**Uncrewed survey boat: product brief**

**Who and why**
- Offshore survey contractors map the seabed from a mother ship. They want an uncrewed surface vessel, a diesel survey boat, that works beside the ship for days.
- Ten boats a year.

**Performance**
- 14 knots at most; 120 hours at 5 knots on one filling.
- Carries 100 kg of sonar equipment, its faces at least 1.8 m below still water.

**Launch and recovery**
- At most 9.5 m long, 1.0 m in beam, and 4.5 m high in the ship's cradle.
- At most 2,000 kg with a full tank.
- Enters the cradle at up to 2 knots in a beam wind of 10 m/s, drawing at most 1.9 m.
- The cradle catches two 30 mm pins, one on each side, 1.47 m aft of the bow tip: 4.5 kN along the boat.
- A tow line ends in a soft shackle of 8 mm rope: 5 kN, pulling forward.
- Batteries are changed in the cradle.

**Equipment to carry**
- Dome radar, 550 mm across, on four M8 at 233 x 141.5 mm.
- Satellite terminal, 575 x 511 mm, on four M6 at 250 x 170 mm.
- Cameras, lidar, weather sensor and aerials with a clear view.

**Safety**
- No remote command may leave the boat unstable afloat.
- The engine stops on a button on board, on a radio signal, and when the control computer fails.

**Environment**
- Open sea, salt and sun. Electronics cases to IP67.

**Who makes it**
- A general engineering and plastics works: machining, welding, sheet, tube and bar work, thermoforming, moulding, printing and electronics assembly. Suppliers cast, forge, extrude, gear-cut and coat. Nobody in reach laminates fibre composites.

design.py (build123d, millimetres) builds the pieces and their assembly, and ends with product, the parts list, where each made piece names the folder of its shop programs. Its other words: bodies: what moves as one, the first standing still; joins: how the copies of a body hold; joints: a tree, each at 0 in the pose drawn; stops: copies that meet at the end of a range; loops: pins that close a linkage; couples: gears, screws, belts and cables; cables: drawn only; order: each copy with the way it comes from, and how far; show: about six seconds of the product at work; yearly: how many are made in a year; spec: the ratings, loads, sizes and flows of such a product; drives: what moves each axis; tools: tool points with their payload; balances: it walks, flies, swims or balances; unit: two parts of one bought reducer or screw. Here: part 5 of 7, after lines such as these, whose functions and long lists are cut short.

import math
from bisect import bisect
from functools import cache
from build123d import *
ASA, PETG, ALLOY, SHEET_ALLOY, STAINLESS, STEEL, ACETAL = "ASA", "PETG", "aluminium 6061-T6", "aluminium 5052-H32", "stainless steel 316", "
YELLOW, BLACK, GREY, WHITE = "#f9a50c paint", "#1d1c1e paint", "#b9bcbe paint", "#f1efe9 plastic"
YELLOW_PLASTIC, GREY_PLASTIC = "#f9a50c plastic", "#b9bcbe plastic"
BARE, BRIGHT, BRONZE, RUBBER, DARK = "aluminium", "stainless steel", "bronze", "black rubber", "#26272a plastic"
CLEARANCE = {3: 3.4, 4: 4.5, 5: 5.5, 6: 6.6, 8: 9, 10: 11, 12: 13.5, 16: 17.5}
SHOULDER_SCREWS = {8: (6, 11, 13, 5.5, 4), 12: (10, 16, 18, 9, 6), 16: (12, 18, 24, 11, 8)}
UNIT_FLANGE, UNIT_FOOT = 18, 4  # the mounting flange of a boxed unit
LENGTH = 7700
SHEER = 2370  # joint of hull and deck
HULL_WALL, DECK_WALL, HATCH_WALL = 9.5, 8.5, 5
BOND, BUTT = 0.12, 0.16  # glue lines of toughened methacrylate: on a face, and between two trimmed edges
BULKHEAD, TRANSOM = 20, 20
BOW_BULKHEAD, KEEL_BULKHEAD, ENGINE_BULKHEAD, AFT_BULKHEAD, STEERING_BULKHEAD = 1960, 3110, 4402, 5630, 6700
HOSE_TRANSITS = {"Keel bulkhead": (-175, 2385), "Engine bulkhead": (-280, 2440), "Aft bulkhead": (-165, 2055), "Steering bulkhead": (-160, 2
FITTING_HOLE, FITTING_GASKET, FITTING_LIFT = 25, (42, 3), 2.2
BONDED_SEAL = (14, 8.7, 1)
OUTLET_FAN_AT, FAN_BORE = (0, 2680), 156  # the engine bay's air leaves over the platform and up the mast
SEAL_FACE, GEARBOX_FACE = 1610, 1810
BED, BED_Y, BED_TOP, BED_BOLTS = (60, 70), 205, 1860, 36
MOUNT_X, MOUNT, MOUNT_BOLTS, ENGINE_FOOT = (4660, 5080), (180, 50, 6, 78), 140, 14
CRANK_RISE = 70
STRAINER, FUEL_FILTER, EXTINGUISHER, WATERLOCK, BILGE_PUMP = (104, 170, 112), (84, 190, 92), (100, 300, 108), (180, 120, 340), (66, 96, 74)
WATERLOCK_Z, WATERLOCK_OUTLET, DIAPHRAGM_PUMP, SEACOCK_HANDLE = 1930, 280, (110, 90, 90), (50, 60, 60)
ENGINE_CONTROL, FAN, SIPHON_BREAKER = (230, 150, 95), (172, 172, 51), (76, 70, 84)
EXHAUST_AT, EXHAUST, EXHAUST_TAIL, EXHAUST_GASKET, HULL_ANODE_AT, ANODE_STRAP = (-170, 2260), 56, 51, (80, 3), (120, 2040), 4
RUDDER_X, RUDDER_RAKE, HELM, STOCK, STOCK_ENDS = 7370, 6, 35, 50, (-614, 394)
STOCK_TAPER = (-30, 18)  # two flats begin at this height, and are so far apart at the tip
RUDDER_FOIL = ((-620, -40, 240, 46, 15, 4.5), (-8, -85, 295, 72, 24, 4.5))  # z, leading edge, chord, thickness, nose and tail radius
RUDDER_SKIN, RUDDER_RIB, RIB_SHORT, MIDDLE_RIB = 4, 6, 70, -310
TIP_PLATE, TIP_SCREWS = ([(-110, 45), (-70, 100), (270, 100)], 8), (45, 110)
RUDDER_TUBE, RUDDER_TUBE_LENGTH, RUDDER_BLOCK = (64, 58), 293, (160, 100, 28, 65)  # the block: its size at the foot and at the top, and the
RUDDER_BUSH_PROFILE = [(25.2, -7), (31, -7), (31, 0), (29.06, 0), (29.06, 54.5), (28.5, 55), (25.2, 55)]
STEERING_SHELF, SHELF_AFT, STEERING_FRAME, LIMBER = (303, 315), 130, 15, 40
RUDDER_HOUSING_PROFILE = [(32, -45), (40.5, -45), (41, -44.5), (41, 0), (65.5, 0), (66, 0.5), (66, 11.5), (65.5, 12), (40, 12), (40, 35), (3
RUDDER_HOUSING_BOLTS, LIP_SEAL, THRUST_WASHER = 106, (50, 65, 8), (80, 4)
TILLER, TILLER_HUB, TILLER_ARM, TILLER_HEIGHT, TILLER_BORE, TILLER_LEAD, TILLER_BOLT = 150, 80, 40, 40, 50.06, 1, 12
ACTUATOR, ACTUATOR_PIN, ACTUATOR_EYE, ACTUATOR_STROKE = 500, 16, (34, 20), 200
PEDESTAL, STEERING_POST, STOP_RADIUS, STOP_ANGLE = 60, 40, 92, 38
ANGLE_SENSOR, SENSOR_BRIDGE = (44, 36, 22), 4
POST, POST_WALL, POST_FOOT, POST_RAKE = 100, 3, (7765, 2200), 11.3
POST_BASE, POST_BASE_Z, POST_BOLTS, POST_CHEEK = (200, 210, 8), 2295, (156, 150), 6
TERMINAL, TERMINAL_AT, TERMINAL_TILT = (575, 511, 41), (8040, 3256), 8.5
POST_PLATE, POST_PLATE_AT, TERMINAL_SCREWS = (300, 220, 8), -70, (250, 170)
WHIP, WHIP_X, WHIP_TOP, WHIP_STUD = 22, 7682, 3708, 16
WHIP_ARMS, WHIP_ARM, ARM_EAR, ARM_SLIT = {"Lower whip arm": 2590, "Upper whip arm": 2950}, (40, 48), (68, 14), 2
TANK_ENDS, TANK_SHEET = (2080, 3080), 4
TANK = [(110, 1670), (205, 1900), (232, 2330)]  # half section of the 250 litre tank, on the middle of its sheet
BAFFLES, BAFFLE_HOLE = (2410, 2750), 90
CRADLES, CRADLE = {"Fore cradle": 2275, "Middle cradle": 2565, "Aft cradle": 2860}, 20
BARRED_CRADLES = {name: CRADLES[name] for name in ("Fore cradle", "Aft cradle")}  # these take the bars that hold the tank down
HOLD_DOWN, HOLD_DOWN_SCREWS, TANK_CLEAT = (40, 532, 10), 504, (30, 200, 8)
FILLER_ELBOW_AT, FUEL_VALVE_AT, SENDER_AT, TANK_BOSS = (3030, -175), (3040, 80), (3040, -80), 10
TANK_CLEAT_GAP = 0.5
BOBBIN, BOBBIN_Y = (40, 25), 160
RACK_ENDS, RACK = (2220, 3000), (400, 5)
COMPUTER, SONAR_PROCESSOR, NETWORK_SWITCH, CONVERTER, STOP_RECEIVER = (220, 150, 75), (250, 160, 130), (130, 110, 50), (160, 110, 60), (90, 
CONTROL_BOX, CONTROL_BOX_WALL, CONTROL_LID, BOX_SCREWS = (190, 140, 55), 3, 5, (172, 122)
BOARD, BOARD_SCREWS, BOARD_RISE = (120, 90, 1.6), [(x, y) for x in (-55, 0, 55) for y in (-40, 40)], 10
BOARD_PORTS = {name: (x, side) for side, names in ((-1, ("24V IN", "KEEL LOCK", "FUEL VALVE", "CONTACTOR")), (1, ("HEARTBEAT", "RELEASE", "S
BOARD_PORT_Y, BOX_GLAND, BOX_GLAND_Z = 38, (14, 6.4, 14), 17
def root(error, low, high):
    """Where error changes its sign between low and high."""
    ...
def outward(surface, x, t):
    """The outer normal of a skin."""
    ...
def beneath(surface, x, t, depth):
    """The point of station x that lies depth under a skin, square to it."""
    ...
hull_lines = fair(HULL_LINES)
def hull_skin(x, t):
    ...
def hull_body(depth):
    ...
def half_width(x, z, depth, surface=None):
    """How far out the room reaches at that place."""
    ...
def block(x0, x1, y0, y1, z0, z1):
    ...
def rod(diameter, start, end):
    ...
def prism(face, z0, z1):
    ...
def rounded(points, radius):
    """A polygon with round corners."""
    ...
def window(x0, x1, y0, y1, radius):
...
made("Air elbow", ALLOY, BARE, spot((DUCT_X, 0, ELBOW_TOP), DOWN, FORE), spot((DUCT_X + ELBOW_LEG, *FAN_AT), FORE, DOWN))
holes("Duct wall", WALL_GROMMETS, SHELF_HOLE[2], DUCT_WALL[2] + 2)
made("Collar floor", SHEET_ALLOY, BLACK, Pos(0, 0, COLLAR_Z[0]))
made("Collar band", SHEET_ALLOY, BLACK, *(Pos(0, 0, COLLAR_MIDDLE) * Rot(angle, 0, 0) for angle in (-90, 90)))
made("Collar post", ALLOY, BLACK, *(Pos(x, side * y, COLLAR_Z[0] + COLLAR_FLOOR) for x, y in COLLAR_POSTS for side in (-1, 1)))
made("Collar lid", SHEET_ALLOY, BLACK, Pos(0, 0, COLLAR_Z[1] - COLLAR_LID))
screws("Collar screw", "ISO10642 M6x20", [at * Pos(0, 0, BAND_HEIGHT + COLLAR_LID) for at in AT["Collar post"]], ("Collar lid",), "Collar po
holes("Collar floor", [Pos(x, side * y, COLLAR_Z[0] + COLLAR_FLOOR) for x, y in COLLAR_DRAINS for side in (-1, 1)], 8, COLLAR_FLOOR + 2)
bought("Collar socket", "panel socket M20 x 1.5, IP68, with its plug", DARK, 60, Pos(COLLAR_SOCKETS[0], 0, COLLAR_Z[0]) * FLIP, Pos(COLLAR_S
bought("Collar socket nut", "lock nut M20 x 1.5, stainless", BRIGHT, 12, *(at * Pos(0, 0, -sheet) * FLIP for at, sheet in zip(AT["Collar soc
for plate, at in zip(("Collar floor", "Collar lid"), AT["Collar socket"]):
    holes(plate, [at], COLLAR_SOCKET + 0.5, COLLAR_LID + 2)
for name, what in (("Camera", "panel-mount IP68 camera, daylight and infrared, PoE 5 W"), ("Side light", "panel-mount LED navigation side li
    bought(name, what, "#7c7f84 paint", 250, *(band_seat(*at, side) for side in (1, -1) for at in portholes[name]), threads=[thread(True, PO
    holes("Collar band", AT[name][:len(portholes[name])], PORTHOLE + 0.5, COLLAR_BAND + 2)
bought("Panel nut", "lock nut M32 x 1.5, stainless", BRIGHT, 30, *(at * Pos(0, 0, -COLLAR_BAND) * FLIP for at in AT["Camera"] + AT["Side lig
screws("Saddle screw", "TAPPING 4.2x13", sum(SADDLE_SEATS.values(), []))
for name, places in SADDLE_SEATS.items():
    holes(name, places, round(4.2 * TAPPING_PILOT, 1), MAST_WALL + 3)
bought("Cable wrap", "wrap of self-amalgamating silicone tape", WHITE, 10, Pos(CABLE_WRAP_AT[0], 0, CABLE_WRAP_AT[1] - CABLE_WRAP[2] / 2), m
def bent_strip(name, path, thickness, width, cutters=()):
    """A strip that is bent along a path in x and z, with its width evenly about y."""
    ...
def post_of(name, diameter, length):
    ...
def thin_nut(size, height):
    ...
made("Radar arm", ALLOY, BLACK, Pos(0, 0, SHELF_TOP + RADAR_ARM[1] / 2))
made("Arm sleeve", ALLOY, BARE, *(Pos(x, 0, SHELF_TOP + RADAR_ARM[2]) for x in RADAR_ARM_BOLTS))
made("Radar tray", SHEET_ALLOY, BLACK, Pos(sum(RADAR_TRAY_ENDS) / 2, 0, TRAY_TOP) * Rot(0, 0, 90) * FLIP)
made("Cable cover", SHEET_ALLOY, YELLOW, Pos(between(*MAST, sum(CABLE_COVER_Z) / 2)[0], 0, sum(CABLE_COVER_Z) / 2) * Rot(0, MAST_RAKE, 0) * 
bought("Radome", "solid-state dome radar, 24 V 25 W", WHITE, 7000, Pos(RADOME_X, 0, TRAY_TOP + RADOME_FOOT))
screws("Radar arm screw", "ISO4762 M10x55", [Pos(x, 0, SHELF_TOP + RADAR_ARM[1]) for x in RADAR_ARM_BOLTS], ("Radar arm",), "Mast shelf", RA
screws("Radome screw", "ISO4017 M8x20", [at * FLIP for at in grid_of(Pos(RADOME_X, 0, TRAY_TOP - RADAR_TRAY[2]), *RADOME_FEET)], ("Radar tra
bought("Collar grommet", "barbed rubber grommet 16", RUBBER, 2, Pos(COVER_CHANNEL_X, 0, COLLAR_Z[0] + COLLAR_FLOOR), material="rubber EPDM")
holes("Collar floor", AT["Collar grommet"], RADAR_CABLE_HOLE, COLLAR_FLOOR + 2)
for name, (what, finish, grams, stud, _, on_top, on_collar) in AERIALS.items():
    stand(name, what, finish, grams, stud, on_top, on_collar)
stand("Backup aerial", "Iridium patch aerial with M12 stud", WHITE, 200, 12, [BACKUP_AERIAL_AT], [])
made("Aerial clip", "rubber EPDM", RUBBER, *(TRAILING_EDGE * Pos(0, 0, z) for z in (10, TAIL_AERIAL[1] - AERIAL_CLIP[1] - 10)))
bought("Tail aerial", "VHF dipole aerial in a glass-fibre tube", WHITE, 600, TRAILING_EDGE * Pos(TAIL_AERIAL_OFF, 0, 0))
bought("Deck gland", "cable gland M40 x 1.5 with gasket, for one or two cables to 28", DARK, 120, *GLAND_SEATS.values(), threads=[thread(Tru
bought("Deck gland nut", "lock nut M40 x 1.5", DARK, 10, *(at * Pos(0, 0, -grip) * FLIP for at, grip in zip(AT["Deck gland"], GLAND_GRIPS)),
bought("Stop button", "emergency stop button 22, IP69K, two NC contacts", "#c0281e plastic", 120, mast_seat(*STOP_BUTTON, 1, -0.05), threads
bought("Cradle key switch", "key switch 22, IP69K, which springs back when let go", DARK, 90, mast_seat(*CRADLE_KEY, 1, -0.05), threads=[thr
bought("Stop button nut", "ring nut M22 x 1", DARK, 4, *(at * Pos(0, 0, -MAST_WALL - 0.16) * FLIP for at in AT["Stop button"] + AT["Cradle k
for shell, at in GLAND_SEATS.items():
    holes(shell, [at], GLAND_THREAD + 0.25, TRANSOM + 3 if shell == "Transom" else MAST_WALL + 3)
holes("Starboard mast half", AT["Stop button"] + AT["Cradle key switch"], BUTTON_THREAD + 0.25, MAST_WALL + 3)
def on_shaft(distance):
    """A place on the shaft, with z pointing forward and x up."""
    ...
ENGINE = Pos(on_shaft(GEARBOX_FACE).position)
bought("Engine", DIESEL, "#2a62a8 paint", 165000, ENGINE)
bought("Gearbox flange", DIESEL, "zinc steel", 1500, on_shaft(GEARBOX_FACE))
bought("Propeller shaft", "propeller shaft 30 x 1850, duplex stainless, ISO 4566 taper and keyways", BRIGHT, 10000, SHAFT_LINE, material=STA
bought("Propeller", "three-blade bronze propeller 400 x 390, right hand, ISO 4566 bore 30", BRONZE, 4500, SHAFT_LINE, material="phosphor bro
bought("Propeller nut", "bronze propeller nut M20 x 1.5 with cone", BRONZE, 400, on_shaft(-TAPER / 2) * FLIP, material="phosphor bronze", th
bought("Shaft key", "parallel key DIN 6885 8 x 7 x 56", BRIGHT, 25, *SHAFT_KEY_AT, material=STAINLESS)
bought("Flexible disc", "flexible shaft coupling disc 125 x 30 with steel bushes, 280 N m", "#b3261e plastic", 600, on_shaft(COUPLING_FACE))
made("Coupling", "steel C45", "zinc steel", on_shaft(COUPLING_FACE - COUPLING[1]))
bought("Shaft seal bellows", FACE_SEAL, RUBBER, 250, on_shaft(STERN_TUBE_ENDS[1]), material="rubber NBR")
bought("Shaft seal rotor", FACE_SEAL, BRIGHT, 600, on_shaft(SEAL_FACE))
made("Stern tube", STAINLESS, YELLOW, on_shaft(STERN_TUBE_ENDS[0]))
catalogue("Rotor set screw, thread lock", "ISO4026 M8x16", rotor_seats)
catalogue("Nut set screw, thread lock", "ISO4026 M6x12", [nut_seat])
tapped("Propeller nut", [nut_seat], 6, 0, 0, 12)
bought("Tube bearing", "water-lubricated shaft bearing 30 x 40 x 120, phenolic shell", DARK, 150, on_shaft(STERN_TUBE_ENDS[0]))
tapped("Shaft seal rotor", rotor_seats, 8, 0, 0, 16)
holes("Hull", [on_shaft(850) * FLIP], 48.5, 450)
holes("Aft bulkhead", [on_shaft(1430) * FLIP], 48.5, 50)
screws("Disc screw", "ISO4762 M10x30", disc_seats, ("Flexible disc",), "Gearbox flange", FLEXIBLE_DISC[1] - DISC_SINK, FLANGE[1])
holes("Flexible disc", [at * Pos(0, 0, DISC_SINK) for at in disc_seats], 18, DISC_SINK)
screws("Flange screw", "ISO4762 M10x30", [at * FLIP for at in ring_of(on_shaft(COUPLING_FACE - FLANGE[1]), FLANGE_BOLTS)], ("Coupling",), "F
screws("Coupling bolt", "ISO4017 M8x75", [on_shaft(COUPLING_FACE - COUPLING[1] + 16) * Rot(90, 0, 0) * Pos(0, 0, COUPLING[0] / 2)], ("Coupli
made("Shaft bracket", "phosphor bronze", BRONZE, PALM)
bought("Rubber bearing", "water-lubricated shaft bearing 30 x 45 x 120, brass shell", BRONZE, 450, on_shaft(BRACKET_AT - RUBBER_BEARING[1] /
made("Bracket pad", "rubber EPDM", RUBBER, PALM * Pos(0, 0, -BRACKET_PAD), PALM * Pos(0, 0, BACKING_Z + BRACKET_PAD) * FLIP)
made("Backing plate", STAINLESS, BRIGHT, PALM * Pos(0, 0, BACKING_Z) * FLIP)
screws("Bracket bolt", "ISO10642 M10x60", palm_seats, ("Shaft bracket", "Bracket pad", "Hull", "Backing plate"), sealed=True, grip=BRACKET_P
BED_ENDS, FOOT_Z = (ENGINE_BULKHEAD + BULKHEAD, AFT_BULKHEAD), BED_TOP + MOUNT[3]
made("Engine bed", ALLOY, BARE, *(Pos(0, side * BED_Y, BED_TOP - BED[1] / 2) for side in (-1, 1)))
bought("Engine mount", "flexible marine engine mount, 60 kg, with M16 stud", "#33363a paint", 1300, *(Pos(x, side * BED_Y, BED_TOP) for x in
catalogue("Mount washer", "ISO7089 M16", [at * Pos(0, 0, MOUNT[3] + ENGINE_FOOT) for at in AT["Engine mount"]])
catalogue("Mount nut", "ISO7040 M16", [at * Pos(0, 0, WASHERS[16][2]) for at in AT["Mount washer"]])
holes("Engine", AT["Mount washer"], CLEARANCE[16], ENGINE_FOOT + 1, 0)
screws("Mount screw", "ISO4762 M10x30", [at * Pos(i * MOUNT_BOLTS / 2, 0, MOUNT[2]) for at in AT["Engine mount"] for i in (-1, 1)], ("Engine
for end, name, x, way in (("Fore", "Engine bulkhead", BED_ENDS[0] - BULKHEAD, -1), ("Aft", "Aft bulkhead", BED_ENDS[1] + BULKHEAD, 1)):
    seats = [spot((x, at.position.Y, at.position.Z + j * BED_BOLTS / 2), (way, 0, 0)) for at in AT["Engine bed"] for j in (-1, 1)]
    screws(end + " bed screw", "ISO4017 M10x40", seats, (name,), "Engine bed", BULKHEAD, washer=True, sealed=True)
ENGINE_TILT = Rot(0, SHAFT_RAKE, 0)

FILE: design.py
def make_engine():
    lump = lambda x0, x1, half, z0, z1, radius: prism(window(x0, x1, -half, half, radius), z0, z1)
    drum = lambda diameter, x0, x1, y, z: rod(diameter, (x0, y, z), (x1, y, z))
    gearbox = [lump(-195, -32, 85, -68, 150, 20), drum(300, -265, -190, 0, CRANK_RISE)]
    cylinders = [lump(-700, -260, 112, -20, 300, 25), lump(-665, -290, 92, -112, -15, 35), lump(-690, -270, 85, 295, 395, 18), lump(-675, -285, 62, 390, 440, 30), rod(40, (-620, 0, 435), (-620, 0, 458))]
    cooling = [drum(130, -680, -262, -148, 335), rod(44, (-470, -148, 390), (-470, -148, 418)), rod(76, (-275, -160, 335), (-205, -165, 290)), drum(EXHAUST_TAIL, -225, -170, -165, 262), drum(70, -745, -695, -70, 175)]
    fuel = [drum(64, -660, -300, 112, 385), drum(130, -310, -215, 118, 385), block(-620, -480, 105, 162, 150, 250), rod(78, (-400, 100, 90), (-400, 190, 90))]
    belts = [drum(150, -752, -695, 0, CRANK_RISE), drum(110, -752, -695, 0, 265), drum(88, -410, -255, -148, 40)]
    belts += [drum(diameter, x0, x1, y, z) for y, z in ((160, 300), (-165, 205)) for diameter, x0, x1 in ((128, -722, -620), (62, -752, -718))]
    with BuildPart() as engine:
        add([ENGINE_TILT * solid for solid in gearbox + cylinders + cooling + fuel + belts])
        add([ENGINE.inverse() * prism(window(x - 32, x + 32, -BED_Y - 28, BED_Y + 28, 14), FOOT_Z, FOOT_Z + ENGINE_FOOT) for x in MOUNT_X])
        add([ENGINE.inverse() * on_shaft(GEARBOX_FACE) * lathed([(0, 20), (24.1, 20), (24.1, 49.9), (30.1, 49.9), (30.1, 80.1), (0, 80.1)]), *drilled("Engine")], mode=Mode.SUBTRACT)
    return engine.part


def on_bulkhead(name, aft, y, z, turn=0):
    """A place on a bulkhead's aft or fore face, with y up unless it is turned."""
    return (across(BULKHEADS[name] + BULKHEAD) * Pos(y, z) if aft else across(BULKHEADS[name]) * Pos(y, z) * Rot(0, 180, 0)) * Rot(0, 0, turn)


bought("Water strainer", "raw water strainer 19 mm, with wall bracket", "#c9cdd0 plastic", 900, on_bulkhead("Engine bulkhead", True, -262, 2070))
bought("Fuel filter", "diesel filter and water separator, with wall bracket", WHITE, 1100, on_bulkhead("Engine bulkhead", True, 270, 2080))
bought("Air fan", "axial fan 24 V 120 W, 172 mm, 0.2 m3/s free and 1000 Pa shut, with speed set by temperature", DARK, 900, on_bulkhead("Engine bulkhead", True, *FAN_AT), on_bulkhead("Engine bulkhead", True, *OUTLET_FAN_AT, 180))
bought("Engine control", "electric throttle and gear actuator with position feedback, start relay and an enable input without which it takes neutral, 24 V 60 W, CAN", DARK, 4500, on_bulkhead("Aft bulkhead", False, 0, 2430))
bought("Extinguisher", "automatic clean-agent extinguisher 2 kg, with bracket and fire switch", "#c0281e paint", 3800, on_bulkhead("Aft bulkhead", False, 150, 2130))
bought("Waterlock", "wet exhaust waterlock 51 mm, 7 litres, with wall bracket", "#6d7276 plastic", 2200, on_bulkhead("Aft bulkhead", True, HOSE_TRANSITS["Aft bulkhead"][0], WATERLOCK_Z))
bought("Bilge pump", "bilge pump 24 V 50 W with level switch and side bracket", "#c0281e plastic", 600, on_bulkhead("Engine bulkhead", True, 60, 1690), on_bulkhead("Aft bulkhead", True, 85, 1810), on_bulkhead("Steering bulkhead", True, -40, 1885))
# The bilges under the keel well and the tank are out of an arm's reach: their pumps stand high, and suck through a hose
bought("Diaphragm pump", "self-priming diaphragm bilge pump 24 V 50 W, with a level probe at the foot of its suction hose", "#c0281e plastic", 1500, on_bulkhead("Keel bulkhead", True, 200, 2280), on_bulkhead("Bow bulkhead", True, 135, 2350))
bought("Seacock handle", "remote handle for a seacock, with push-pull cable", "#c0281e plastic", 400, on_bulkhead("Engine bulkhead", True, -190, 2590, 180))
bought("Siphon breaker", "vented loop 19 mm with a tapping of 8 mm and wall bracket", WHITE, 250, on_bulkhead("Aft bulkhead", False, -190, 2600))

WALL_UNITS = {"Siphon breaker": SIPHON_BREAKER, "Water strainer": STRAINER, "Fuel filter": FUEL_FILTER, "Air fan": FAN, "Engine control": ENGINE_CONTROL, "Extinguisher": EXTINGUISHER, "Waterlock": WATERLOCK, "Bilge pump": BILGE_PUMP,
              "Diaphragm pump": DIAPHRAGM_PUMP, "Seacock handle": SEACOCK_HANDLE}


def canister(name, size):
    """An upright drum on a wall plate, with its connection on top."""
    across_it, height, depth = size
    middle = depth - across_it / 2
    with BuildPart() as unit:
        add(rod(across_it, (0, -height / 2, middle), (0, height / 2, middle)))
        fillet(unit.edges().filter_by(GeomType.CIRCLE), across_it / 8)
        with BuildSketch():
            RectangleRounded(across_it + 2 * UNIT_FLANGE, height - 6, 4)
        extrude(amount=UNIT_FOOT)
        add([block(-across_it / 4, across_it / 4, -height / 3, height / 3, 0, middle), rod(across_it / 3, (0, 0, depth / 2), (0, height / 2 + 10, depth / 2))])
        add(drilled(name), mode=Mode.SUBTRACT)
    return unit.part


def make_water_strainer():
    return canister("Water strainer", STRAINER)


def make_siphon_breaker():
    return canister("Siphon breaker", SIPHON_BREAKER)


def make_fuel_filter():
    return canister("Fuel filter", FUEL_FILTER)


def make_extinguisher():
    return canister("Extinguisher", EXTINGUISHER)


WATERLOCK_INLET = HOSE_TRANSITS["Aft bulkhead"][1] - WATERLOCK_Z


def make_waterlock():
    """A drum that lies fore and aft; on its top the inlet points forward and the outlet up."""
    across_it, plate, depth = WATERLOCK
    with BuildPart() as lock:
        add(rod(across_it, (0, 0, 40), (0, 0, depth)))
        fillet(lock.edges().filter_by(GeomType.CIRCLE), across_it / 8)
        with BuildSketch():
            RectangleRounded(across_it + 2 * UNIT_FLANGE, plate - 6, 4)
        extrude(amount=UNIT_FOOT)
        add([block(-45, 45, -40, 40, 0, 50), rod(70, (0, 0, 150), (0, WATERLOCK_INLET + 32, 150)), rod(EXHAUST_TAIL, (0, WATERLOCK_INLET, 60), (0, WATERLOCK_INLET, 150)), rod(EXHAUST_TAIL, (0, 0, WATERLOCK_OUTLET), (0, 150, WATERLOCK_OUTLET))])
        add(drilled("Waterlock"), mode=Mode.SUBTRACT)
    return lock.part


def make_diaphragm_pump():
    return boxed("Diaphragm pump", DIAPHRAGM_PUMP)


def make_seacock_handle():
    with BuildPart() as handle:
        add(boxed("Seacock handle", SEACOCK_HANDLE))
        add([rod(10, (0, 0, 30), (0, -70, 30)), rod(16, (-25, -70, 30), (25, -70, 30))])
    return handle.part


def make_bilge_pump():
    return canister("Bilge pump", BILGE_PUMP)


def make_engine_control():
    return boxed("Engine control", ENGINE_CONTROL)


def make_air_fan():
    with BuildPart() as fan:
        add(boxed("Air fan", FAN))
        Hole(FAN_BORE / 2)
        add([rod(64, (0, 0, 8), (0, 0, FAN[2] - 4)), *(Rot(0, 0, 45 + 90 * k) * block(0, FAN[0] / 2, -2, 2, FAN[2] - 12, FAN[2] - 6) for k in range(4))])
    return fan.part


TRANSOM_FACE = across(LENGTH)
bought("Exhaust outlet", "transom exhaust outlet M56 x 2 with flap seat and 51 mm tail, stainless", "#33363a paint", 450, TRANSOM_FACE * Pos(*EXHAUST_AT, FITTING_LIFT), material=STAINLESS, threads=[thread(True, EXHAUST, -TRANSOM, -TRANSOM - 16, pitch=2)])
bought("Exhaust gasket", "EPDM flat gasket 57 x 80 x 3", RUBBER, 10, AT["Exhaust outlet"][0] * FLIP, material="rubber EPDM")
bought("Exhaust nut", "lock nut M56 x 2, stainless", BRIGHT, 55, TRANSOM_FACE * Pos(*EXHAUST_AT, -TRANSOM) * FLIP, material=STAINLESS, threads=[thread(False, EXHAUST, 0, 8, pitch=2)])
# The bolts clamp each anode's steel strap onto two seals, so that they stay tight as the zinc wastes
bought("Hull anode", "zinc anode 130 x 50 x 20 on a cast-in steel strap", "zinc", 850, *(TRANSOM_FACE * Pos(side * HULL_ANODE_AT[0], HULL_ANODE_AT[1], BONDED_SEAL[2]) for side in (-1, 1)), material="zinc")
bought("Anode seal", "bonded seal M8, stainless and NBR", BRIGHT, 1, *(at * Pos(y, 0, -BONDED_SEAL[2]) for at in AT["Hull anode"] for y in (-40, 40)), material=STAINLESS)
holes("Transom", [TRANSOM_FACE * Pos(EXHAUST_AT)], EXHAUST + 0.5, TRANSOM + 2)
screws("Anode bolt", "ISO4762 M8x40", [at * Pos(0, 0, BONDED_SEAL[2] + ANODE_STRAP) for at in AT["Anode seal"]], ("Hull anode", "Transom"), grip=ANODE_STRAP + BONDED_SEAL[2] + TRANSOM, nut=True, sealed=True)


def make_exhaust_outlet():
    radius, tail = EXHAUST / 2, EXHAUST_TAIL / 2
    return revolved([(tail - 2, 8), (radius + 2, 8), (radius + 12, 3), (radius + 12, 0), (radius, 0), (radius, -TRANSOM - 16), (tail, -TRANSOM - 19), (tail, -TRANSOM - 75), (tail - 2, -TRANSOM - 75)])


def make_exhaust_gasket():
    return tube_of(EXHAUST_GASKET[0], EXHAUST + 1, EXHAUST_GASKET[1])


def make_anode_seal():
    return tube_of(*BONDED_SEAL)


def make_exhaust_nut():
    return thin_nut(EXHAUST, 8)


def make_hull_anode():
    return anode("Hull anode", ANODE_STRAP)


# ---------------------------------------------------------------- rudder

RUDDER = Pos(RUDDER_X, 0, hull_lines(RUDDER_X)[1]) * Rot(0, -RUDDER_RAKE, 0)
RUDDER_TIP, RUDDER_ROOT = RUDDER_FOIL[0][0], RUDDER_FOIL[1][0]
RIBS = {"Root rib": RUDDER_ROOT - RUDDER_RIB, "Middle rib": MIDDLE_RIB, "Tip rib": RUDDER_TIP}
RUDDER_SKINS = {-1: "Port rudder skin", 1: "Starboard rudder skin"}
up_stock = lambda z: RUDDER * Pos(0, 0, z)
for name in RUDDER_SKINS.values():
    made(name, ASA, YELLOW_PLASTIC, RUDDER)
for name, z in RIBS.items():
    made(name, STAINLESS, BRIGHT, up_stock(z))
    join("glue", name, *RUDDER_SKINS.values())
made("Rudder stock", STAINLESS, BRIGHT, up_stock(STOCK_ENDS[0]))
made("Tip plate", ASA, YELLOW_PLASTIC, up_stock(RUDDER_TIP - TIP_PLATE[1]))
bought("Rudder core", "two-part closed-cell polyurethane foam, poured between the skins", "#d9cf9a plastic", 600, RUDDER, material="foam")
join("weld", "Rudder stock", *RIBS)
join("glue", *RUDDER_SKINS.values())
screws("Tip screw", "ISO10642 M6x16", [AT["Tip plate"][0] * Pos(x, 0, 0) * FLIP for x in TIP_SCREWS], ("Tip plate",), "Tip rib", TIP_PLATE[1], RUDDER_RIB, sealed=True)


def rudder_skin(side):
    with BuildPart() as skin:
        add(foil_body(RUDDER_FOIL, RUDDER_TIP + BUTT / 2, RUDDER_ROOT))
        add(foil_body(RUDDER_FOIL, RUDDER_TIP - 2, RUDDER_ROOT + 2, -RUDDER_SKIN), mode=Mode.SUBTRACT)
        add(block(-200, 400, side * BUTT / 2, side * 100, -700, 0), mode=Mode.INTERSECT)
    return skin.part


def make_port_rudder_skin():
    return rudder_skin(-1)


def make_starboard_rudder_skin():
    return rudder_skin(1)


def stock_half(z):
    """How far the stock's flats lie from its axis at that height."""
    return between((STOCK_ENDS[0], STOCK_TAPER[1] / 2), (STOCK_TAPER[0], STOCK / 2), z)[0]


def rib(name, short):
    z = RIBS[name]
    edge, chord = between(*RUDDER_FOIL, z)[:2]
    with BuildPart() as plate:
        with BuildSketch():
            add(foil_at(RUDDER_FOIL, z, -RUDDER_SKIN - BOND / 2))
            add(window(edge + chord - short, 400, -50, 50, 0), mode=Mode.SUBTRACT)
            if name != "Tip rib":
                flats = stock_half(z + RUDDER_RIB) + 0.15
                add(Face(Wire.make_circle(STOCK / 2 + 0.15)).intersect(window(-STOCK, STOCK, -flats, flats, 0)), mode=Mode.SUBTRACT)
        extrude(amount=RUDDER_RIB, dir=(0, 0, 1))
        if name in HOLES:
            add(drilled(name), mode=Mode.SUBTRACT)
    return plate.part


def make_root_rib():
    return rib("Root rib", RIB_SHORT / 4)


def make_middle_rib():
    return rib("Middle rib", RIB_SHORT)


def make_tip_rib():
    return rib("Tip rib", RIB_SHORT)


def make_rudder_core():
    with BuildPart() as core:
        add(foil_body(RUDDER_FOIL, RUDDER_TIP + RUDDER_RIB, RIBS["Root rib"], -RUDDER_SKIN - BOND))
        add([block(-200, between(*RUDDER_FOIL, RIBS["Middle rib"])[0] + between(*RUDDER_FOIL, RIBS["Middle rib"])[1] - RIB_SHORT, -50, 50, MIDDLE_RIB, MIDDLE_RIB + RUDDER_RIB),
             Pos(0, 0, STOCK_ENDS[0]) * stock_blank(), *(rod(6, (x, 0, RUDDER_TIP), (x, 0, RUDDER_TIP + 9)) for x in TIP_SCREWS)], mode=Mode.SUBTRACT)
    return core.part


def stock_blank():
    """One bar from the tiller to the blade's tip, tapered by two flats."""
    with BuildPart() as stock:
        Cylinder(STOCK / 2, STOCK_ENDS[1] - STOCK_ENDS[0], align=(Align.CENTER, Align.CENTER, Align.MIN))
        with BuildSketch(Plane.YZ):
            add([rounded([(side * y, z - STOCK_ENDS[0]) for y, z in ((stock_half(STOCK_ENDS[0] - 1), STOCK_ENDS[0] - 1), (STOCK, STOCK_ENDS[0] - 1), (STOCK, 0), (stock_half(0), 0))], 0) for side in (-1, 1)])
        extrude(amount=STOCK, both=True, mode=Mode.SUBTRACT)
    return stock.part


def make_rudder_stock():
    with BuildPart() as stock:
        add(stock_blank())
        add(drilled("Rudder stock"), mode=Mode.SUBTRACT)
    return stock.part


def make_tip_plate():
    with BuildPart() as plate:
        extrude(symmetric(TIP_PLATE[0], 24), TIP_PLATE[1])
        add(drilled("Tip plate"), mode=Mode.SUBTRACT)
    return plate.part


# ---------------------------------------------------------------- rudder bearings and steering gear

HOUSING_TOP = STEERING_SHELF[1] + RUDDER_HOUSING_PROFILE[9][1]
TILLER_Z = HOUSING_TOP + THRUST_WASHER[1]
EYE_Z = TILLER_Z + TILLER_HEIGHT
LINEAR_ACTUATOR = "linear actuator 24 V 300 W, brushless, self-locking lead screw, 2500 N, 200 mm stroke, 45 mm/s, CAN"
TILLER_PIN, PEDESTAL_PIN = up_stock(EYE_Z) * Pos(0, TILLER, 0), up_stock(EYE_Z) * Pos(-ACTUATOR, TILLER, 0)
stop_bearing = STOP_ANGLE + math.degrees(math.asin((TILLER_ARM + STEERING_POST) / 2 / STOP_RADIUS))
STOP_POSTS = [Vector(0, STOP_RADIUS).rotate(Axis.Z, side * stop_bearing) for side in (-1, 1)]
STOP_TOP = EYE_Z + 3
bought("Rudder tube", "ground glass-epoxy rudder tube 64 x 58 x 293", "#8a9a6a plastic", 320, RUDDER)
made("Rudder block", PETG, GREY_PLASTIC, RUDDER)
made("Rudder bush", ACETAL, WHITE, RUDDER, up_stock(RUDDER_TUBE_LENGTH) * FLIP)
made("Steering shelf", SHEET_ALLOY, GREY, up_stock(STEERING_SHELF[0]))
made("Steering frame", ASA, GREY_PLASTIC, RUDDER * across(SHELF_AFT - STEERING_FRAME))
made("Rudder housing", ALLOY, BARE, up_stock(STEERING_SHELF[1]))
bought("Lip seal", "radial shaft seal 50 x 65 x 8, NBR", RUBBER, 20, *(up_stock(HOUSING_TOP - k * LIP_SEAL[2]) for k in (2, 1)), material="rubber NBR")
made("Thrust washer", ACETAL, WHITE, up_stock(HOUSING_TOP))
made("Tiller", ALLOY, BARE, up_stock(TILLER_Z) * Rot(0, 0, 90))
made("Pedestal", ALLOY, BARE, up_stock(STEERING_SHELF[1]) * Pos(-ACTUATOR, TILLER, 0))
made("Stop post", ALLOY, BARE, *(up_stock(STEERING_SHELF[1]) * Pos(at) for at in STOP_POSTS))
made("Sensor bridge", SHEET_ALLOY, BARE, up_stock(STOP_TOP))
bought("Rudder sensor", "contactless absolute angle encoder, CAN, 24 V", DARK, 120, up_stock(STOP_TOP + SENSOR_BRIDGE))
bought("Sensor magnet", "MAGNET 10x3", BRIGHT, 2, up_stock(EYE_Z - 3))
bought("Steering actuator", LINEAR_ACTUATOR, "#33363a paint", 5200, PEDESTAL_PIN)
bought("Actuator rod", LINEAR_ACTUATOR, BRIGHT, 1100, TILLER_PIN)
shoulder_screws("Actuator pin", ACTUATOR_PIN, ACTUATOR_EYE[1], "hardened steel, zinc plated, with locking patch", "zinc steel", 70, TILLER_PIN, PEDESTAL_PIN)
holes("Hull", [RUDDER * FLIP], RUDDER_TUBE[0], 14)
holes("Rudder stock", [up_stock(EYE_Z)], 10.1, 3.05)
tapped("Tiller", [TILLER_PIN], 12, 22)
tapped("Pedestal", [PEDESTAL_PIN], 12, 22)
join("glue", "Hull", "Rudder tube", "Rudder block")
join("glue", "Rudder block", "Rudder tube")
join("glue", "Rudder tube", "Rudder housing")
join("press", "Rudder tube", "Rudder bush")
join("press", "Rudder housing", "Lip seal")
join("glue", "Steering shelf", "Steering frame", "Steering bulkhead")
join("glue", "Steering frame", "Hull")
join("glue", "Sensor magnet", "Rudder stock")
screws("Rudder housing bolt", "ISO4762 M8x40", ring_of(up_stock(STEERING_SHELF[1] + 12), RUDDER_HOUSING_BOLTS), ("Rudder housing", "Steering shelf"), grip=12 + STEERING_SHELF[1] - STEERING_SHELF[0], nut=True)
post_feet = [at * Pos(0, 0, STEERING_SHELF[0] - STEERING_SHELF[1]) * FLIP for at in AT["Pedestal"] + AT["Stop post"]]
screws("Post foot screw", "ISO4017 M16x40", post_feet, ("Steering shelf",), washer=True, locked=True)
for name, feet in (("Pedestal", post_feet[:1]), ("Stop post", post_feet[1:])):
    tapped(name, feet, 16, 41, STEERING_SHELF[1] - STEERING_SHELF[0])
# A fitted bolt in reamed holes carries the rudder's torque without play
shoulder_screws("Tiller bolt", TILLER_BOLT, TILLER_HUB, "stainless", BRIGHT, 90, up_stock(TILLER_Z + TILLER_HEIGHT / 2) * Rot(0, 90, 0) * Pos(0, 0, -TILLER_HUB / 2))
lock_nuts("Tiller bolt", SHOULDER_SCREWS[TILLER_BOLT][0], [AT["Tiller bolt"][0] * FLIP])
for name in ("Tiller", "Rudder stock"):
    holes(name, [AT["Tiller bolt"][0] * Pos(0, 0, TILLER_HUB)], TILLER_BOLT, TILLER_HUB + 2, ream=True)
screws("Bridge screw", "ISO4762 M6x16", [up_stock(STOP_TOP + SENSOR_BRIDGE) * Pos(at) for at in STOP_POSTS], ("Sensor bridge",), "Stop post", SENSOR_BRIDGE)
unit_screws("Rudder sensor screw", "ISO4762 M4x8", {"Rudder sensor": ANGLE_SENSOR}, "Sensor bridge", SENSOR_BRIDGE)


def make_rudder_tube():
    return tube_of(RUDDER_TUBE[0] - 0.1, RUDDER_TUBE[1], RUDDER_TUBE_LENGTH)


def make_rudder_block():
    (foot, top, shoulder, height), bore = RUDDER_BLOCK, RUDDER_TUBE[0] / 2 + 0.05
    with BuildPart() as seat_block:
        revolve(turned([(bore, 0), (foot / 2, 0), (foot / 2, shoulder), (top / 2, height), (bore, height)]), Axis.Z)
        add(RUDDER.inverse() * Pos(0, 0, BOND) * hull_body(HULL_WALL), mode=Mode.INTERSECT)
    return seat_block.part


def make_rudder_bush():
    return revolved(RUDDER_BUSH_PROFILE)


def make_steering_shelf():
    under = up_stock(STEERING_SHELF[0])
    fore = root(lambda x: (up_stock(STEERING_SHELF[1]) * Pos(x, 0, 0)).position.X - STEERING_BULKHEAD - BULKHEAD - 0.02, -900, 0)
    xs = [fore + (SHELF_AFT - fore) * k / 12 for k in range(13)]
    edge = [(x, min(half_width(at.position.X, at.position.Z, HULL_WALL + BOND) for at in (under * Pos(x, 0, z) for z in (0, STEERING_SHELF[1] - STEERING_SHELF[0])))) for x in xs]
    with BuildPart() as shelf:
        with BuildSketch():
            with BuildLine():
                starboard, port_side = Spline(edge), Spline([(x, -y) for x, y in edge])
                Line(starboard @ 0, port_side @ 0)
                Line(starboard @ 1, port_side @ 1)
            make_face()
            Circle(RUDDER_HOUSING_PROFILE[2][0] + 0.2, mode=Mode.SUBTRACT)
            add(window(fore + 90, -190, -200, 40, 40), mode=Mode.SUBTRACT)
        extrude(amount=STEERING_SHELF[1] - STEERING_SHELF[0], dir=(0, 0, 1))
        add(drilled("Steering shelf"), mode=Mode.SUBTRACT)
    return shelf.part


def make_steering_frame():
    """It stands square on the hull's bottom and carries the shelf behind the rudder housing."""
    inside = lambda x, t: (AT["Steering frame"][0].inverse() * Pos(beneath(hull_skin, x, t, HULL_WALL + BOND))).position
    rim = lambda t: min((inside(root(lambda x: inside(x, t).Z - z, RUDDER_X, LENGTH), t) for z in (0, STEERING_FRAME)), key=lambda p: p.X * outward(hull_skin, RUDDER_X, t).Y + p.Y * outward(hull_skin, RUDDER_X, t).Z)
    half = [(p.X, p.Y) for p in (rim(k / 20) for k in range(21))]
    with BuildPart() as frame:
        with BuildSketch():
            with BuildLine():
                section = Spline([(-y, z) for y, z in half[:0:-1]] + half)
                Line(section @ 1, section @ 0)
            make_face()
            add(window(-400, 400, STEERING_SHELF[0], 600, 0), mode=Mode.SUBTRACT)
            Circle(LIMBER / 2, mode=Mode.SUBTRACT)
        extrude(amount=STEERING_FRAME, dir=(0, 0, 1))
    return frame.part


def make_rudder_housing():
    with BuildPart() as housing:
        revolve(turned(RUDDER_HOUSING_PROFILE), Axis.Z)
        add(drilled("Rudder housing"), mode=Mode.SUBTRACT)
    return housing.part


def make_lip_seal():
    bore, outside, width = (LIP_SEAL[0] / 2, LIP_SEAL[1] / 2, LIP_SEAL[2])
    return revolved([(bore + 2, 0), (outside, 0), (outside, width), (bore + 1, width), (bore - 0.3, 2)])


def make_thrust_washer():
    return tube_of(THRUST_WASHER[0], STOCK + 0.5, THRUST_WASHER[1])


def tiller_outline():
    with BuildSketch() as outline:
        RectangleRounded(TILLER_HUB, TILLER_HUB, 25)
        with Locations((TILLER / 2, 0)):
            SlotCenterToCenter(TILLER, TILLER_ARM)
        fillet([v for v in outline.vertices() if abs(abs(v.Y) - TILLER_ARM / 2) < 0.01 and TILLER_HUB / 3 < v.X < TILLER_HUB], 12)
    return outline.sketch.face()


def make_tiller():
    with BuildPart() as tiller:
        extrude(tiller_outline(), TILLER_HEIGHT, dir=(0, 0, 1))
        Hole(TILLER_BORE / 2)
        chamfer(tiller.faces().sort_by(Axis.Z)[0].inner_wires().edges(), TILLER_LEAD)
        add(drilled("Tiller"), mode=Mode.SUBTRACT)
    return tiller.part


def make_pedestal():
    return post_of("Pedestal", PEDESTAL, EYE_Z - STEERING_SHELF[1])


def make_stop_post():
    return post_of("Stop post", STEERING_POST, STOP_TOP - STEERING_SHELF[1])


def make_sensor_bridge():
    reach, y = abs(STOP_POSTS[0].X) + 16, STOP_POSTS[0].Y
    with BuildPart() as bridge:
        extrude(rounded([(-reach, y + 16), (-reach, y - 20), (-45, -24), (45, -24), (reach, y - 20), (reach, y + 16)], 10), SENSOR_BRIDGE)
        add(drilled("Sensor bridge"), mode=Mode.SUBTRACT)
    return bridge.part


def make_rudder_sensor():
    return boxed("Rudder sensor", ANGLE_SENSOR)


def make_sensor_magnet():
    return post_of("Sensor magnet", 10, 3)


def actuator_eye():
    return lathed([(ACTUATOR_PIN / 2 + 0.05, 0.2), (ACTUATOR_EYE[0] / 2, 0.2), (ACTUATOR_EYE[0] / 2, ACTUATOR_EYE[1]), (ACTUATOR_PIN / 2 + 0.05, ACTUATOR_EYE[1])])


def make_steering_actuator():
    z, mouth = ACTUATOR_EYE[1] / 2, ACTUATOR - ACTUATOR_STROKE / 2 - 45
    with BuildPart() as case:
        add([actuator_eye(), block(12, 40, -12, 12, 0.2, ACTUATOR_EYE[1]), prism(window(36, 100, -36, 36, 8), z - 34, z + 112), rod(60, (90, 0, z), (mouth, 0, z)), rod(72, (90, 0, z + 72), (240, 0, z + 72))])
        add(rod(28.1, (45, 0, z), (mouth, 0, z)), mode=Mode.SUBTRACT)
    return case.part


def make_actuator_rod():
    z = ACTUATOR_EYE[1] / 2
    with BuildPart() as ram:
        add([actuator_eye(), rod(16, (-12, 0, z), (-36, 0, z)), rod(28, (-32, 0, z), (50 + ACTUATOR_STROKE / 2 - ACTUATOR, 0, z))])
    return ram.part


def make_actuator_pin():
    return shoulder_screw(ACTUATOR_PIN, ACTUATOR_EYE[1])


def make_tiller_bolt():
    return shoulder_screw(TILLER_BOLT, TILLER_HUB)


# ---------------------------------------------------------------- stern post

STERN_POST = Pos(POST_FOOT[0], 0, POST_FOOT[1]) * Rot(0, POST_RAKE, 0)
TERMINAL_UNDER = Pos(TERMINAL_AT[0], 0, TERMINAL_AT[1]) * Rot(0, -TERMINAL_TILT, 0) * Pos(0, 0, -TERMINAL[2])
POST_HEAD = TERMINAL_UNDER * Pos(POST_PLATE_AT, 0, -POST_PLATE[2])
POST_LENGTH = root(lambda z: (POST_HEAD.inverse() * STERN_POST * Pos(0, 0, z)).position.Z, 500, 1500)
post_x = lambda z: POST_FOOT[0] + (z - POST_FOOT[1]) * math.tan(math.radians(POST_RAKE))
made("Stern post", ALLOY, BLACK, STERN_POST)
made("Post base", SHEET_ALLOY, BLACK, TRANSOM_FACE * Pos(0, POST_BASE_Z))
made("Post cheek", SHEET_ALLOY, BLACK, along_boat(-POST / 2), along_boat(POST / 2 + POST_CHEEK))
made("Post plate", SHEET_ALLOY, BLACK, POST_HEAD)
bought("Satellite terminal", "flat broadband satellite terminal 575 x 511, 24 V 150 W", "#cfcfca plastic", 5900, TERMINAL_UNDER)
join("weld", "Post cheek", "Post base", "Stern post")
join("weld", "Post plate", "Stern post")
screws("Post bolt", "ISO4017 M10x50", grid_of(AT["Post base"][0] * Pos(0, 0, POST_BASE[2]), *POST_BOLTS), ("Post base", "Transom"), grip=POST_BASE[2] + TRANSOM, washer=True, nut=True, sealed=True)
screws("Terminal screw", "ISO4762 M6x20", [at * FLIP for at in grid_of(POST_HEAD, *TERMINAL_SCREWS)], ("Post plate",), "Satellite terminal", POST_PLATE[2])
WHIP_FOOT = WHIP_ARMS["Lower whip arm"] + WHIP_ARM[1] / 2
bought("Stern whip", "glass-fibre whip aerial 22 x 1100 with M16 ferrule", WHITE, 550, Pos(WHIP_X, 0, WHIP_FOOT), threads=[thread(True, WHIP_STUD, 5 - WHIP_ARM[1], -WHIP_ARM[1] - 24)])
catalogue("Whip nut", "ISO7040 M16", [Pos(WHIP_X, 0, WHIP_FOOT - WHIP_ARM[1]) * FLIP])
for name, z in WHIP_ARMS.items():
    made(name, PETG, DARK, Pos(post_x(z), 0, z))
made("Whip arm cap", PETG, DARK, *(AT[name][0] for name in WHIP_ARMS))
ARM_AXIS = Rot(0, POST_RAKE, 0)
arm_bolts = {name: [AT[name][0] * ARM_AXIS * Pos(ARM_EAR[1], side * ARM_EAR[0], 0) * Rot(0, 90, 0) for side in (-1, 1)] for name in WHIP_ARMS}
screws("Whip arm bolt", "ISO4762 M6x40", sum(arm_bolts.values(), []), ("Whip arm cap",), grip=2 * ARM_EAR[1], washer=True, nut=True)
for (name, bolts), size in zip(arm_bolts.items(), (WHIP_STUD, WHIP)):
    holes(name, bolts, CLEARANCE[6], 2 * ARM_EAR[1] + 2)
    holes(name, [Pos(WHIP_X, 0, WHIP_ARMS[name] + WHIP_ARM[1] / 2)], size + 0.5, WHIP_ARM[1] + 2)


def make_stern_post():
    with BuildPart() as post:
        add(tube_of(POST, POST - 2 * POST_WALL, POST_LENGTH + POST))
        add(STERN_POST.inverse() * POST_HEAD * block(-300, 300, -300, 300, 0, 300), mode=Mode.SUBTRACT)
    return post.part


def make_post_base():
    return bar_of("Post base", POST_BASE, 16)


def make_post_cheek():
    low, high = POST_FOOT[1] + 5, POST_BASE_Z + POST_BASE[1] / 2 - 12
    with BuildPart() as cheek:
        extrude(rounded([(LENGTH + POST_BASE[2], low), (post_x(low) + 4, low), (post_x(high) + 4, high), (LENGTH + POST_BASE[2], high)], 2), POST_CHEEK)
    return cheek.part


def make_post_plate():
    return bar_of("Post plate", POST_PLATE, 25)


def make_satellite_terminal():
    length, width, height = TERMINAL
    with BuildPart() as terminal:
        with BuildSketch(Pos(POST_PLATE_AT, 0, 0)):
            RectangleRounded(POST_PLATE[0] + 10, POST_PLATE[1] + 20, 20)
        with BuildSketch(Plane.XY.offset(height - 13)) as rim:
            RectangleRounded(length, width, 20)
        loft()
        extrude(Pos(0, 0, height - 13) * rim.sketch_local, 13)
        add(drilled("Satellite terminal"), mode=Mode.SUBTRACT)
    return terminal.part


def make_stern_whip():
    radius, length, stud = WHIP / 2, WHIP_TOP - WHIP_FOOT, -WHIP_ARM[1] - 24
    return revolved([(0, stud), (WHIP_STUD / 2, stud), (WHIP_STUD / 2, 0), (radius + 4, 0), (radius + 4, 60), (radius, 66), (radius, length - 8), (radius - 4, length), (0, length)])


def post_clamp(name, side, reach=0):
    """Half of a split ring round the raked post; the front half carries the whip on an arm."""
    width, height = WHIP_ARM
    with BuildPart() as clamp:
        add(ARM_AXIS * rod(POST + 18, (0, 0, -height), (0, 0, height)))
        add(ARM_AXIS * prism(window(-ARM_EAR[1], ARM_EAR[1], -ARM_EAR[0] - 11, ARM_EAR[0] + 11, 3), -height, height))
        if reach:
            add(prism(window(-reach - width / 2, 0, -width / 2, width / 2, width / 2 - 1), -height, height))
        add(block(-400, 400, -100, 100, -height / 2, height / 2), mode=Mode.INTERSECT)
        add([ARM_AXIS * rod(POST, (0, 0, -height), (0, 0, height)), ARM_AXIS * block(side * ARM_SLIT / 2, -side * 200, -100, 100, -100, 100), *drilled(name)], mode=Mode.SUBTRACT)
    return clamp.part


def make_lower_whip_arm():
    return post_clamp("Lower whip arm", -1, AT["Lower whip arm"][0].position.X - WHIP_X)


def make_upper_whip_arm():
    return post_clamp("Upper whip arm", -1, AT["Upper whip arm"][0].position.X - WHIP_X)


def make_whip_arm_cap():
    return post_clamp("Whip arm cap", 1)


# ---------------------------------------------------------------- fuel tank

TANK_MIDDLE, TANK_TOP = sum(TANK_ENDS) / 2, TANK[-1][1] + TANK_SHEET
TANK_PATH = [(0, TANK[0][1]), *TANK]
made("Tank side", SHEET_ALLOY, BARE, *(Pos(TANK_MIDDLE, 0, 0) * Rot(0, 0, angle) for angle in (90, -90)))
made("Tank end", SHEET_ALLOY, BARE, across(TANK_ENDS[0] + 8), across(TANK_ENDS[1] - 8 - TANK_SHEET))
made("Tank baffle", SHEET_ALLOY, BARE, *map(across, BAFFLES))
made("Tank lid", SHEET_ALLOY, BARE, Pos(0, 0, TANK[-1][1] + 0.05))
made("Tank boss", SHEET_ALLOY, BARE, *(Pos(*at, TANK_TOP + 0.1) for at in (FILLER_ELBOW_AT, FUEL_VALVE_AT, SENDER_AT)))
bought("Filler elbow", "swivel tank elbow M33 x 2 with O-ring and 38 mm tail", BRIGHT, 300, AT["Tank boss"][0] * Pos(0, 0, TANK_BOSS), threads=[thread(True, 33, 0, -TANK_BOSS, pitch=2)])
bought("Fuel valve", "fuel solenoid valve 24 V 10 W, normally closed, with flexible pick-up tube and O-ring, M33 x 2", "#33363a paint", 700, AT["Tank boss"][1] * Pos(0, 0, TANK_BOSS), threads=[thread(True, 33, 0, -TANK_BOSS, pitch=2)])
bought("Tank sender", "ultrasonic fuel level sender M33 x 2 with O-ring, vent and return tails", BRIGHT, 300, AT["Tank boss"][2] * Pos(0, 0, TANK_BOSS), threads=[thread(True, 33, 0, -TANK_BOSS, pitch=2)])
join("weld", "Tank side", "Tank end", "Tank baffle", "Tank lid")
join("weld", "Tank side-1", "Tank side-2")
join("weld", "Tank lid", "Tank end", "Tank boss")
holes("Tank lid", AT["Tank boss"], 36, TANK_SHEET + 2)
tapped("Tank boss", AT["Filler elbow"], 33, 0, 0, TANK_BOSS)


def tank_section(grow, top):
    """The tank's section from its bottom up to top, grow outside the middle of its sheet."""
    (y0, z0), (y1, z1) = TANK[-2:]
    half = [*TANK[:-1], (y0 + (y1 - y0) * (z1 + 100 - z0) / (z1 - z0), z1 + 100)]
    outline = rounded([(-y, z) for y, z in half[::-1]] + half, 1.5 * TANK_SHEET + 1).outer_wire().offset_2d(grow)
    return Face(outline).intersect(window(-400, 400, 1500, top, 0)).faces()[0]


def make_tank_side():
    return bent_strip("Tank side", TANK_PATH, TANK_SHEET, TANK_ENDS[1] - TANK_ENDS[0])


def make_tank_end():
    with BuildPart() as end:
        extrude(tank_section(-TANK_SHEET / 2 - 0.15, TANK[-1][1]), TANK_SHEET, dir=(0, 0, 1))
    return end.part


def make_tank_baffle():
    with BuildPart() as baffle:
        with BuildSketch():
            add(tank_section(-TANK_SHEET / 2 - 0.15, TANK[-1][1] - 30))
            with Locations((0, TANK[0][1]), (0, TANK[1][1]), (-100, 2150), (100, 2150)):
                Circle(BAFFLE_HOLE / 2, mode=Mode.SUBTRACT)
        extrude(amount=TANK_SHEET, dir=(0, 0, 1))
    return baffle.part


def make_tank_lid():
    with BuildPart() as lid:
        extrude(window(*TANK_ENDS, -TANK[-1][0], TANK[-1][0], 2), TANK_SHEET)
        add(drilled("Tank lid"), mode=Mode.SUBTRACT)
    return lid.part


def make_tank_boss():
    return post_of("Tank boss", 56, TANK_BOSS)


FILLER_RISE = HOSE_TRANSITS["Keel bulkhead"][1] - AT["Filler elbow"][0].position.Z


def make_filler_elbow():
    with BuildPart() as elbow:
        revolve(turned([(0, -TANK_BOSS), (16.5, -TANK_BOSS), (16.5, 0), (23, 0), (23, FILLER_RISE + 18), (18, FILLER_RISE + 23), (0, FILLER_RISE + 23)]), Axis.Z)
        add(rod(38, (0, 0, FILLER_RISE), (70, 0, FILLER_RISE)))
        add([rod(27, (0, 0, -TANK_BOSS), (0, 0, FILLER_RISE + 5)), rod(33, (0, 0, FILLER_RISE), (70, 0, FILLER_RISE))], mode=Mode.SUBTRACT)
    return elbow.part


def make_tank_sender():
    return revolved([(0, -TANK_BOSS), (16.5, -TANK_BOSS), (16.5, 0), (30, 0), (30, 20), (26, 24), (5, 24), (5, 44), (0, 44)])


def make_fuel_valve():
    return revolved([(0, -650), (5, -650), (5, -TANK_BOSS), (16.5, -TANK_BOSS), (16.5, 0), (24, 0), (24, 30), (19, 32), (19, 72), (6, 74), (6, 90), (0, 90)])


HOLD_DOWN_Z = TANK_TOP + 0.1
for name, x in CRADLES.items():
    made(name, ASA, GREY_PLASTIC, across(x - CRADLE / 2))
    join("glue", name, "Hull")
for name, x in BARRED_CRADLES.items():
    inserts("INSERT M8x12", [Pos(x, side * HOLD_DOWN_SCREWS / 2, HOLD_DOWN_Z) for side in (-1, 1)], name, 0)
made("Hold-down bar", SHEET_ALLOY, BARE, *(Pos(x, 0, HOLD_DOWN_Z) for x in BARRED_CRADLES.values()))
made("Tank cleat", SHEET_ALLOY, BARE, *(Pos(x + way * ((HOLD_DOWN[0] + TANK_CLEAT[0]) / 2 + TANK_CLEAT_GAP), 0, HOLD_DOWN_Z) for x, way in zip(BARRED_CRADLES.values(), (1, -1))))
join("weld", "Tank lid", "Tank cleat")
screws("Hold-down screw", "ISO4762 M8x20", [at * Pos(0, side * HOLD_DOWN_SCREWS / 2, HOLD_DOWN[2]) for at in AT["Hold-down bar"] for side in (-1, 1)], ("Hold-down bar",), sealed=True)


def cradle(name):
    x = CRADLES[name]
    with BuildPart() as frame:
        with BuildSketch():
            add(room_section(x - CRADLE / 2, x + CRADLE / 2, deck=False))
            add([window(-400, 400, HOLD_DOWN_Z, SHEER + 50, 0), tank_section(TANK_SHEET / 2 + 0.05, SHEER)], mode=Mode.SUBTRACT)
            with Locations((0, hull_lines(x)[1] + HULL_WALL)):
                Circle(25, mode=Mode.SUBTRACT)
        extrude(amount=CRADLE, dir=(0, 0, 1))
        if name in HOLES:
            add(drilled(name), mode=Mode.SUBTRACT)
    return frame.part


def make_fore_cradle():
    return cradle("Fore cradle")


def make_middle_cradle():
    return cradle("Middle cradle")


def make_aft_cradle():
    return cradle("Aft cradle")


def make_tank_cleat():
    """It stands against a hold-down bar, so that the tank can't slide along the boat."""
    return bar_of("Tank cleat", TANK_CLEAT, 4)


def make_hold_down_bar():
    return bar_of("Hold-down bar", HOLD_DOWN, 6)


# ---------------------------------------------------------------- electronics rack

RACK_Z = HOLD_DOWN_Z + HOLD_DOWN[2] + BOBBIN[1]
on_rack = lambda x, side: Pos(x, side * 100, RACK_Z + RACK[1]) * Rot(0, 0, 90 - 90 * side)
bought("Rack isolator", "rubber bobbin 40 x 25, M8 stud and M6 socket", "#202022 plastic", 70, *(at * Pos(0, side * BOBBIN_Y, HOLD_DOWN[2]) for at in AT["Hold-down bar"] for side in (-1, 1)), threads=[thread(True, 8, 0, -9)])
made("Rack plate", SHEET_ALLOY, BARE, Pos(0, 0, RACK_Z))
bought("Computer", "fanless rugged computer, 24 V 60 W", "#33363a paint", 4000, on_rack(2370, 1), on_rack(2640, 1))
bought("Network switch", "sealed Ethernet switch, 24 V, 15 W and 30 W of power over Ethernet", DARK, 1000, on_rack(2885, 1))
bought("Sonar processor", "multibeam sonar processing unit with 48 V, Ethernet and trigger for its heads, 24 V 150 W", "#6f7478 paint", 10500, on_rack(2380, -1))
bought("Converter", "isolated DC converter 24 V to 24 V, 600 W, with eight fused outputs", "#33363a paint", 1800, on_rack(2635, -1))
ENCLOSURE = "die-cast IP67 enclosure 190 x 140 x 60 with flanges, vent plug and eight cable glands"
bought("Control box", ENCLOSURE, GREY, 800, on_rack(2860, -1))
bought("Control box lid", "lid with gasket for a die-cast IP67 enclosure 190 x 140", GREY, 300, AT["Control box"][0] * Pos(0, 0, CONTROL_BOX[2]))
made("Safety board", "FR4", "green", AT["Control box"][0] * Pos(0, 0, BOARD_RISE))

RACK_UNITS = {"Computer": COMPUTER, "Network switch": NETWORK_SWITCH, "Sonar processor": SONAR_PROCESSOR, "Converter": CONVERTER, "Control box": CONTROL_BOX}
tapped("Hold-down bar", AT["Rack isolator"], 8, 0, 0, HOLD_DOWN[2])
screws("Rack screw", "ISO10642 M6x16", [at * Pos(0, 0, BOBBIN[1] + RACK[1]) for at in AT["Rack isolator"]], ("Rack plate",), "Rack isolator", RACK[1])
unit_screws("Rack unit screw", "ISO4762 M5x10", RACK_UNITS, "Rack plate", RACK[1])
screws("Board screw", "ISO4762 M3x6", [AT["Safety board"][0] * Pos(*at, BOARD[2]) for at in BOARD_SCREWS], (), "Control box", BOARD[2])
screws("Box lid screw", "ISO4762 M4x16", grid_of(AT["Control box lid"][0] * Pos(0, 0, CONTROL_LID), *BOX_SCREWS), ("Control box lid",), "Control box", CONTROL_LID)


def make_rack_isolator():
    with BuildPart() as bobbin:
        revolve(turned([(0, -9), (4, -9), (4, 0), (BOBBIN[0] / 2, 0), (BOBBIN[0] / 2 - 3, BOBBIN[1] / 2), (BOBBIN[0] / 2, BOBBIN[1]), (0, BOBBIN[1])]), Axis.Z)
        add(drilled("Rack isolator"), mode=Mode.SUBTRACT)
    return bobbin.part


def make_rack_plate():
    with BuildPart() as plate:
        extrude(window(*RACK_ENDS, -RACK[0] / 2, RACK[0] / 2, 20), RACK[1])
        add(drilled("Rack plate"), mode=Mode.SUBTRACT)
    return plate.part


def make_computer():
    return boxed("Computer", COMPUTER, 8)


def make_network_switch():
    return boxed("Network switch", NETWORK_SWITCH)


def make_sonar_processor():
    return boxed("Sonar processor", SONAR_PROCESSOR, 8)


def make_converter():
    return boxed("Converter", CONVERTER, 6)


def make_control_box():
    length, width, height = CONTROL_BOX
    with BuildPart() as box:
        add(unit_box(CONTROL_BOX))
        with BuildSketch(Plane.XY.offset(CONTROL_BOX_WALL)):
            RectangleRounded(length - 2 * CONTROL_BOX_WALL, width - 2 * CONTROL_BOX_WALL, 5)
            with GridLocations(*BOX_SCREWS, 2, 2):
                Circle(7.5, mode=Mode.SUBTRACT)
        extrude(amount=height, mode=Mode.SUBTRACT)
        with BuildSketch(), Locations(BOARD_SCREWS):
            Circle(3.5)
        extrude(amount=BOARD_RISE)
        gland = lambda diameter, x, side, start: rod(diameter, (x, side * (width / 2 - start), BOX_GLAND_Z), (x, side * (width / 2 + BOX_GLAND[2]), BOX_GLAND_Z))
        add([gland(BOX_GLAND[0], *at, 1) for at in BOARD_PORTS.values()])
        add([*(gland(BOX_GLAND[1], *at, 5) for at in BOARD_PORTS.values()), *drilled("Control box")], mode=Mode.SUBTRACT)
    return box.part


def make_control_box_lid():
    return bar_of("Control box lid", (*CONTROL_BOX[:2], CONTROL_LID), 8)
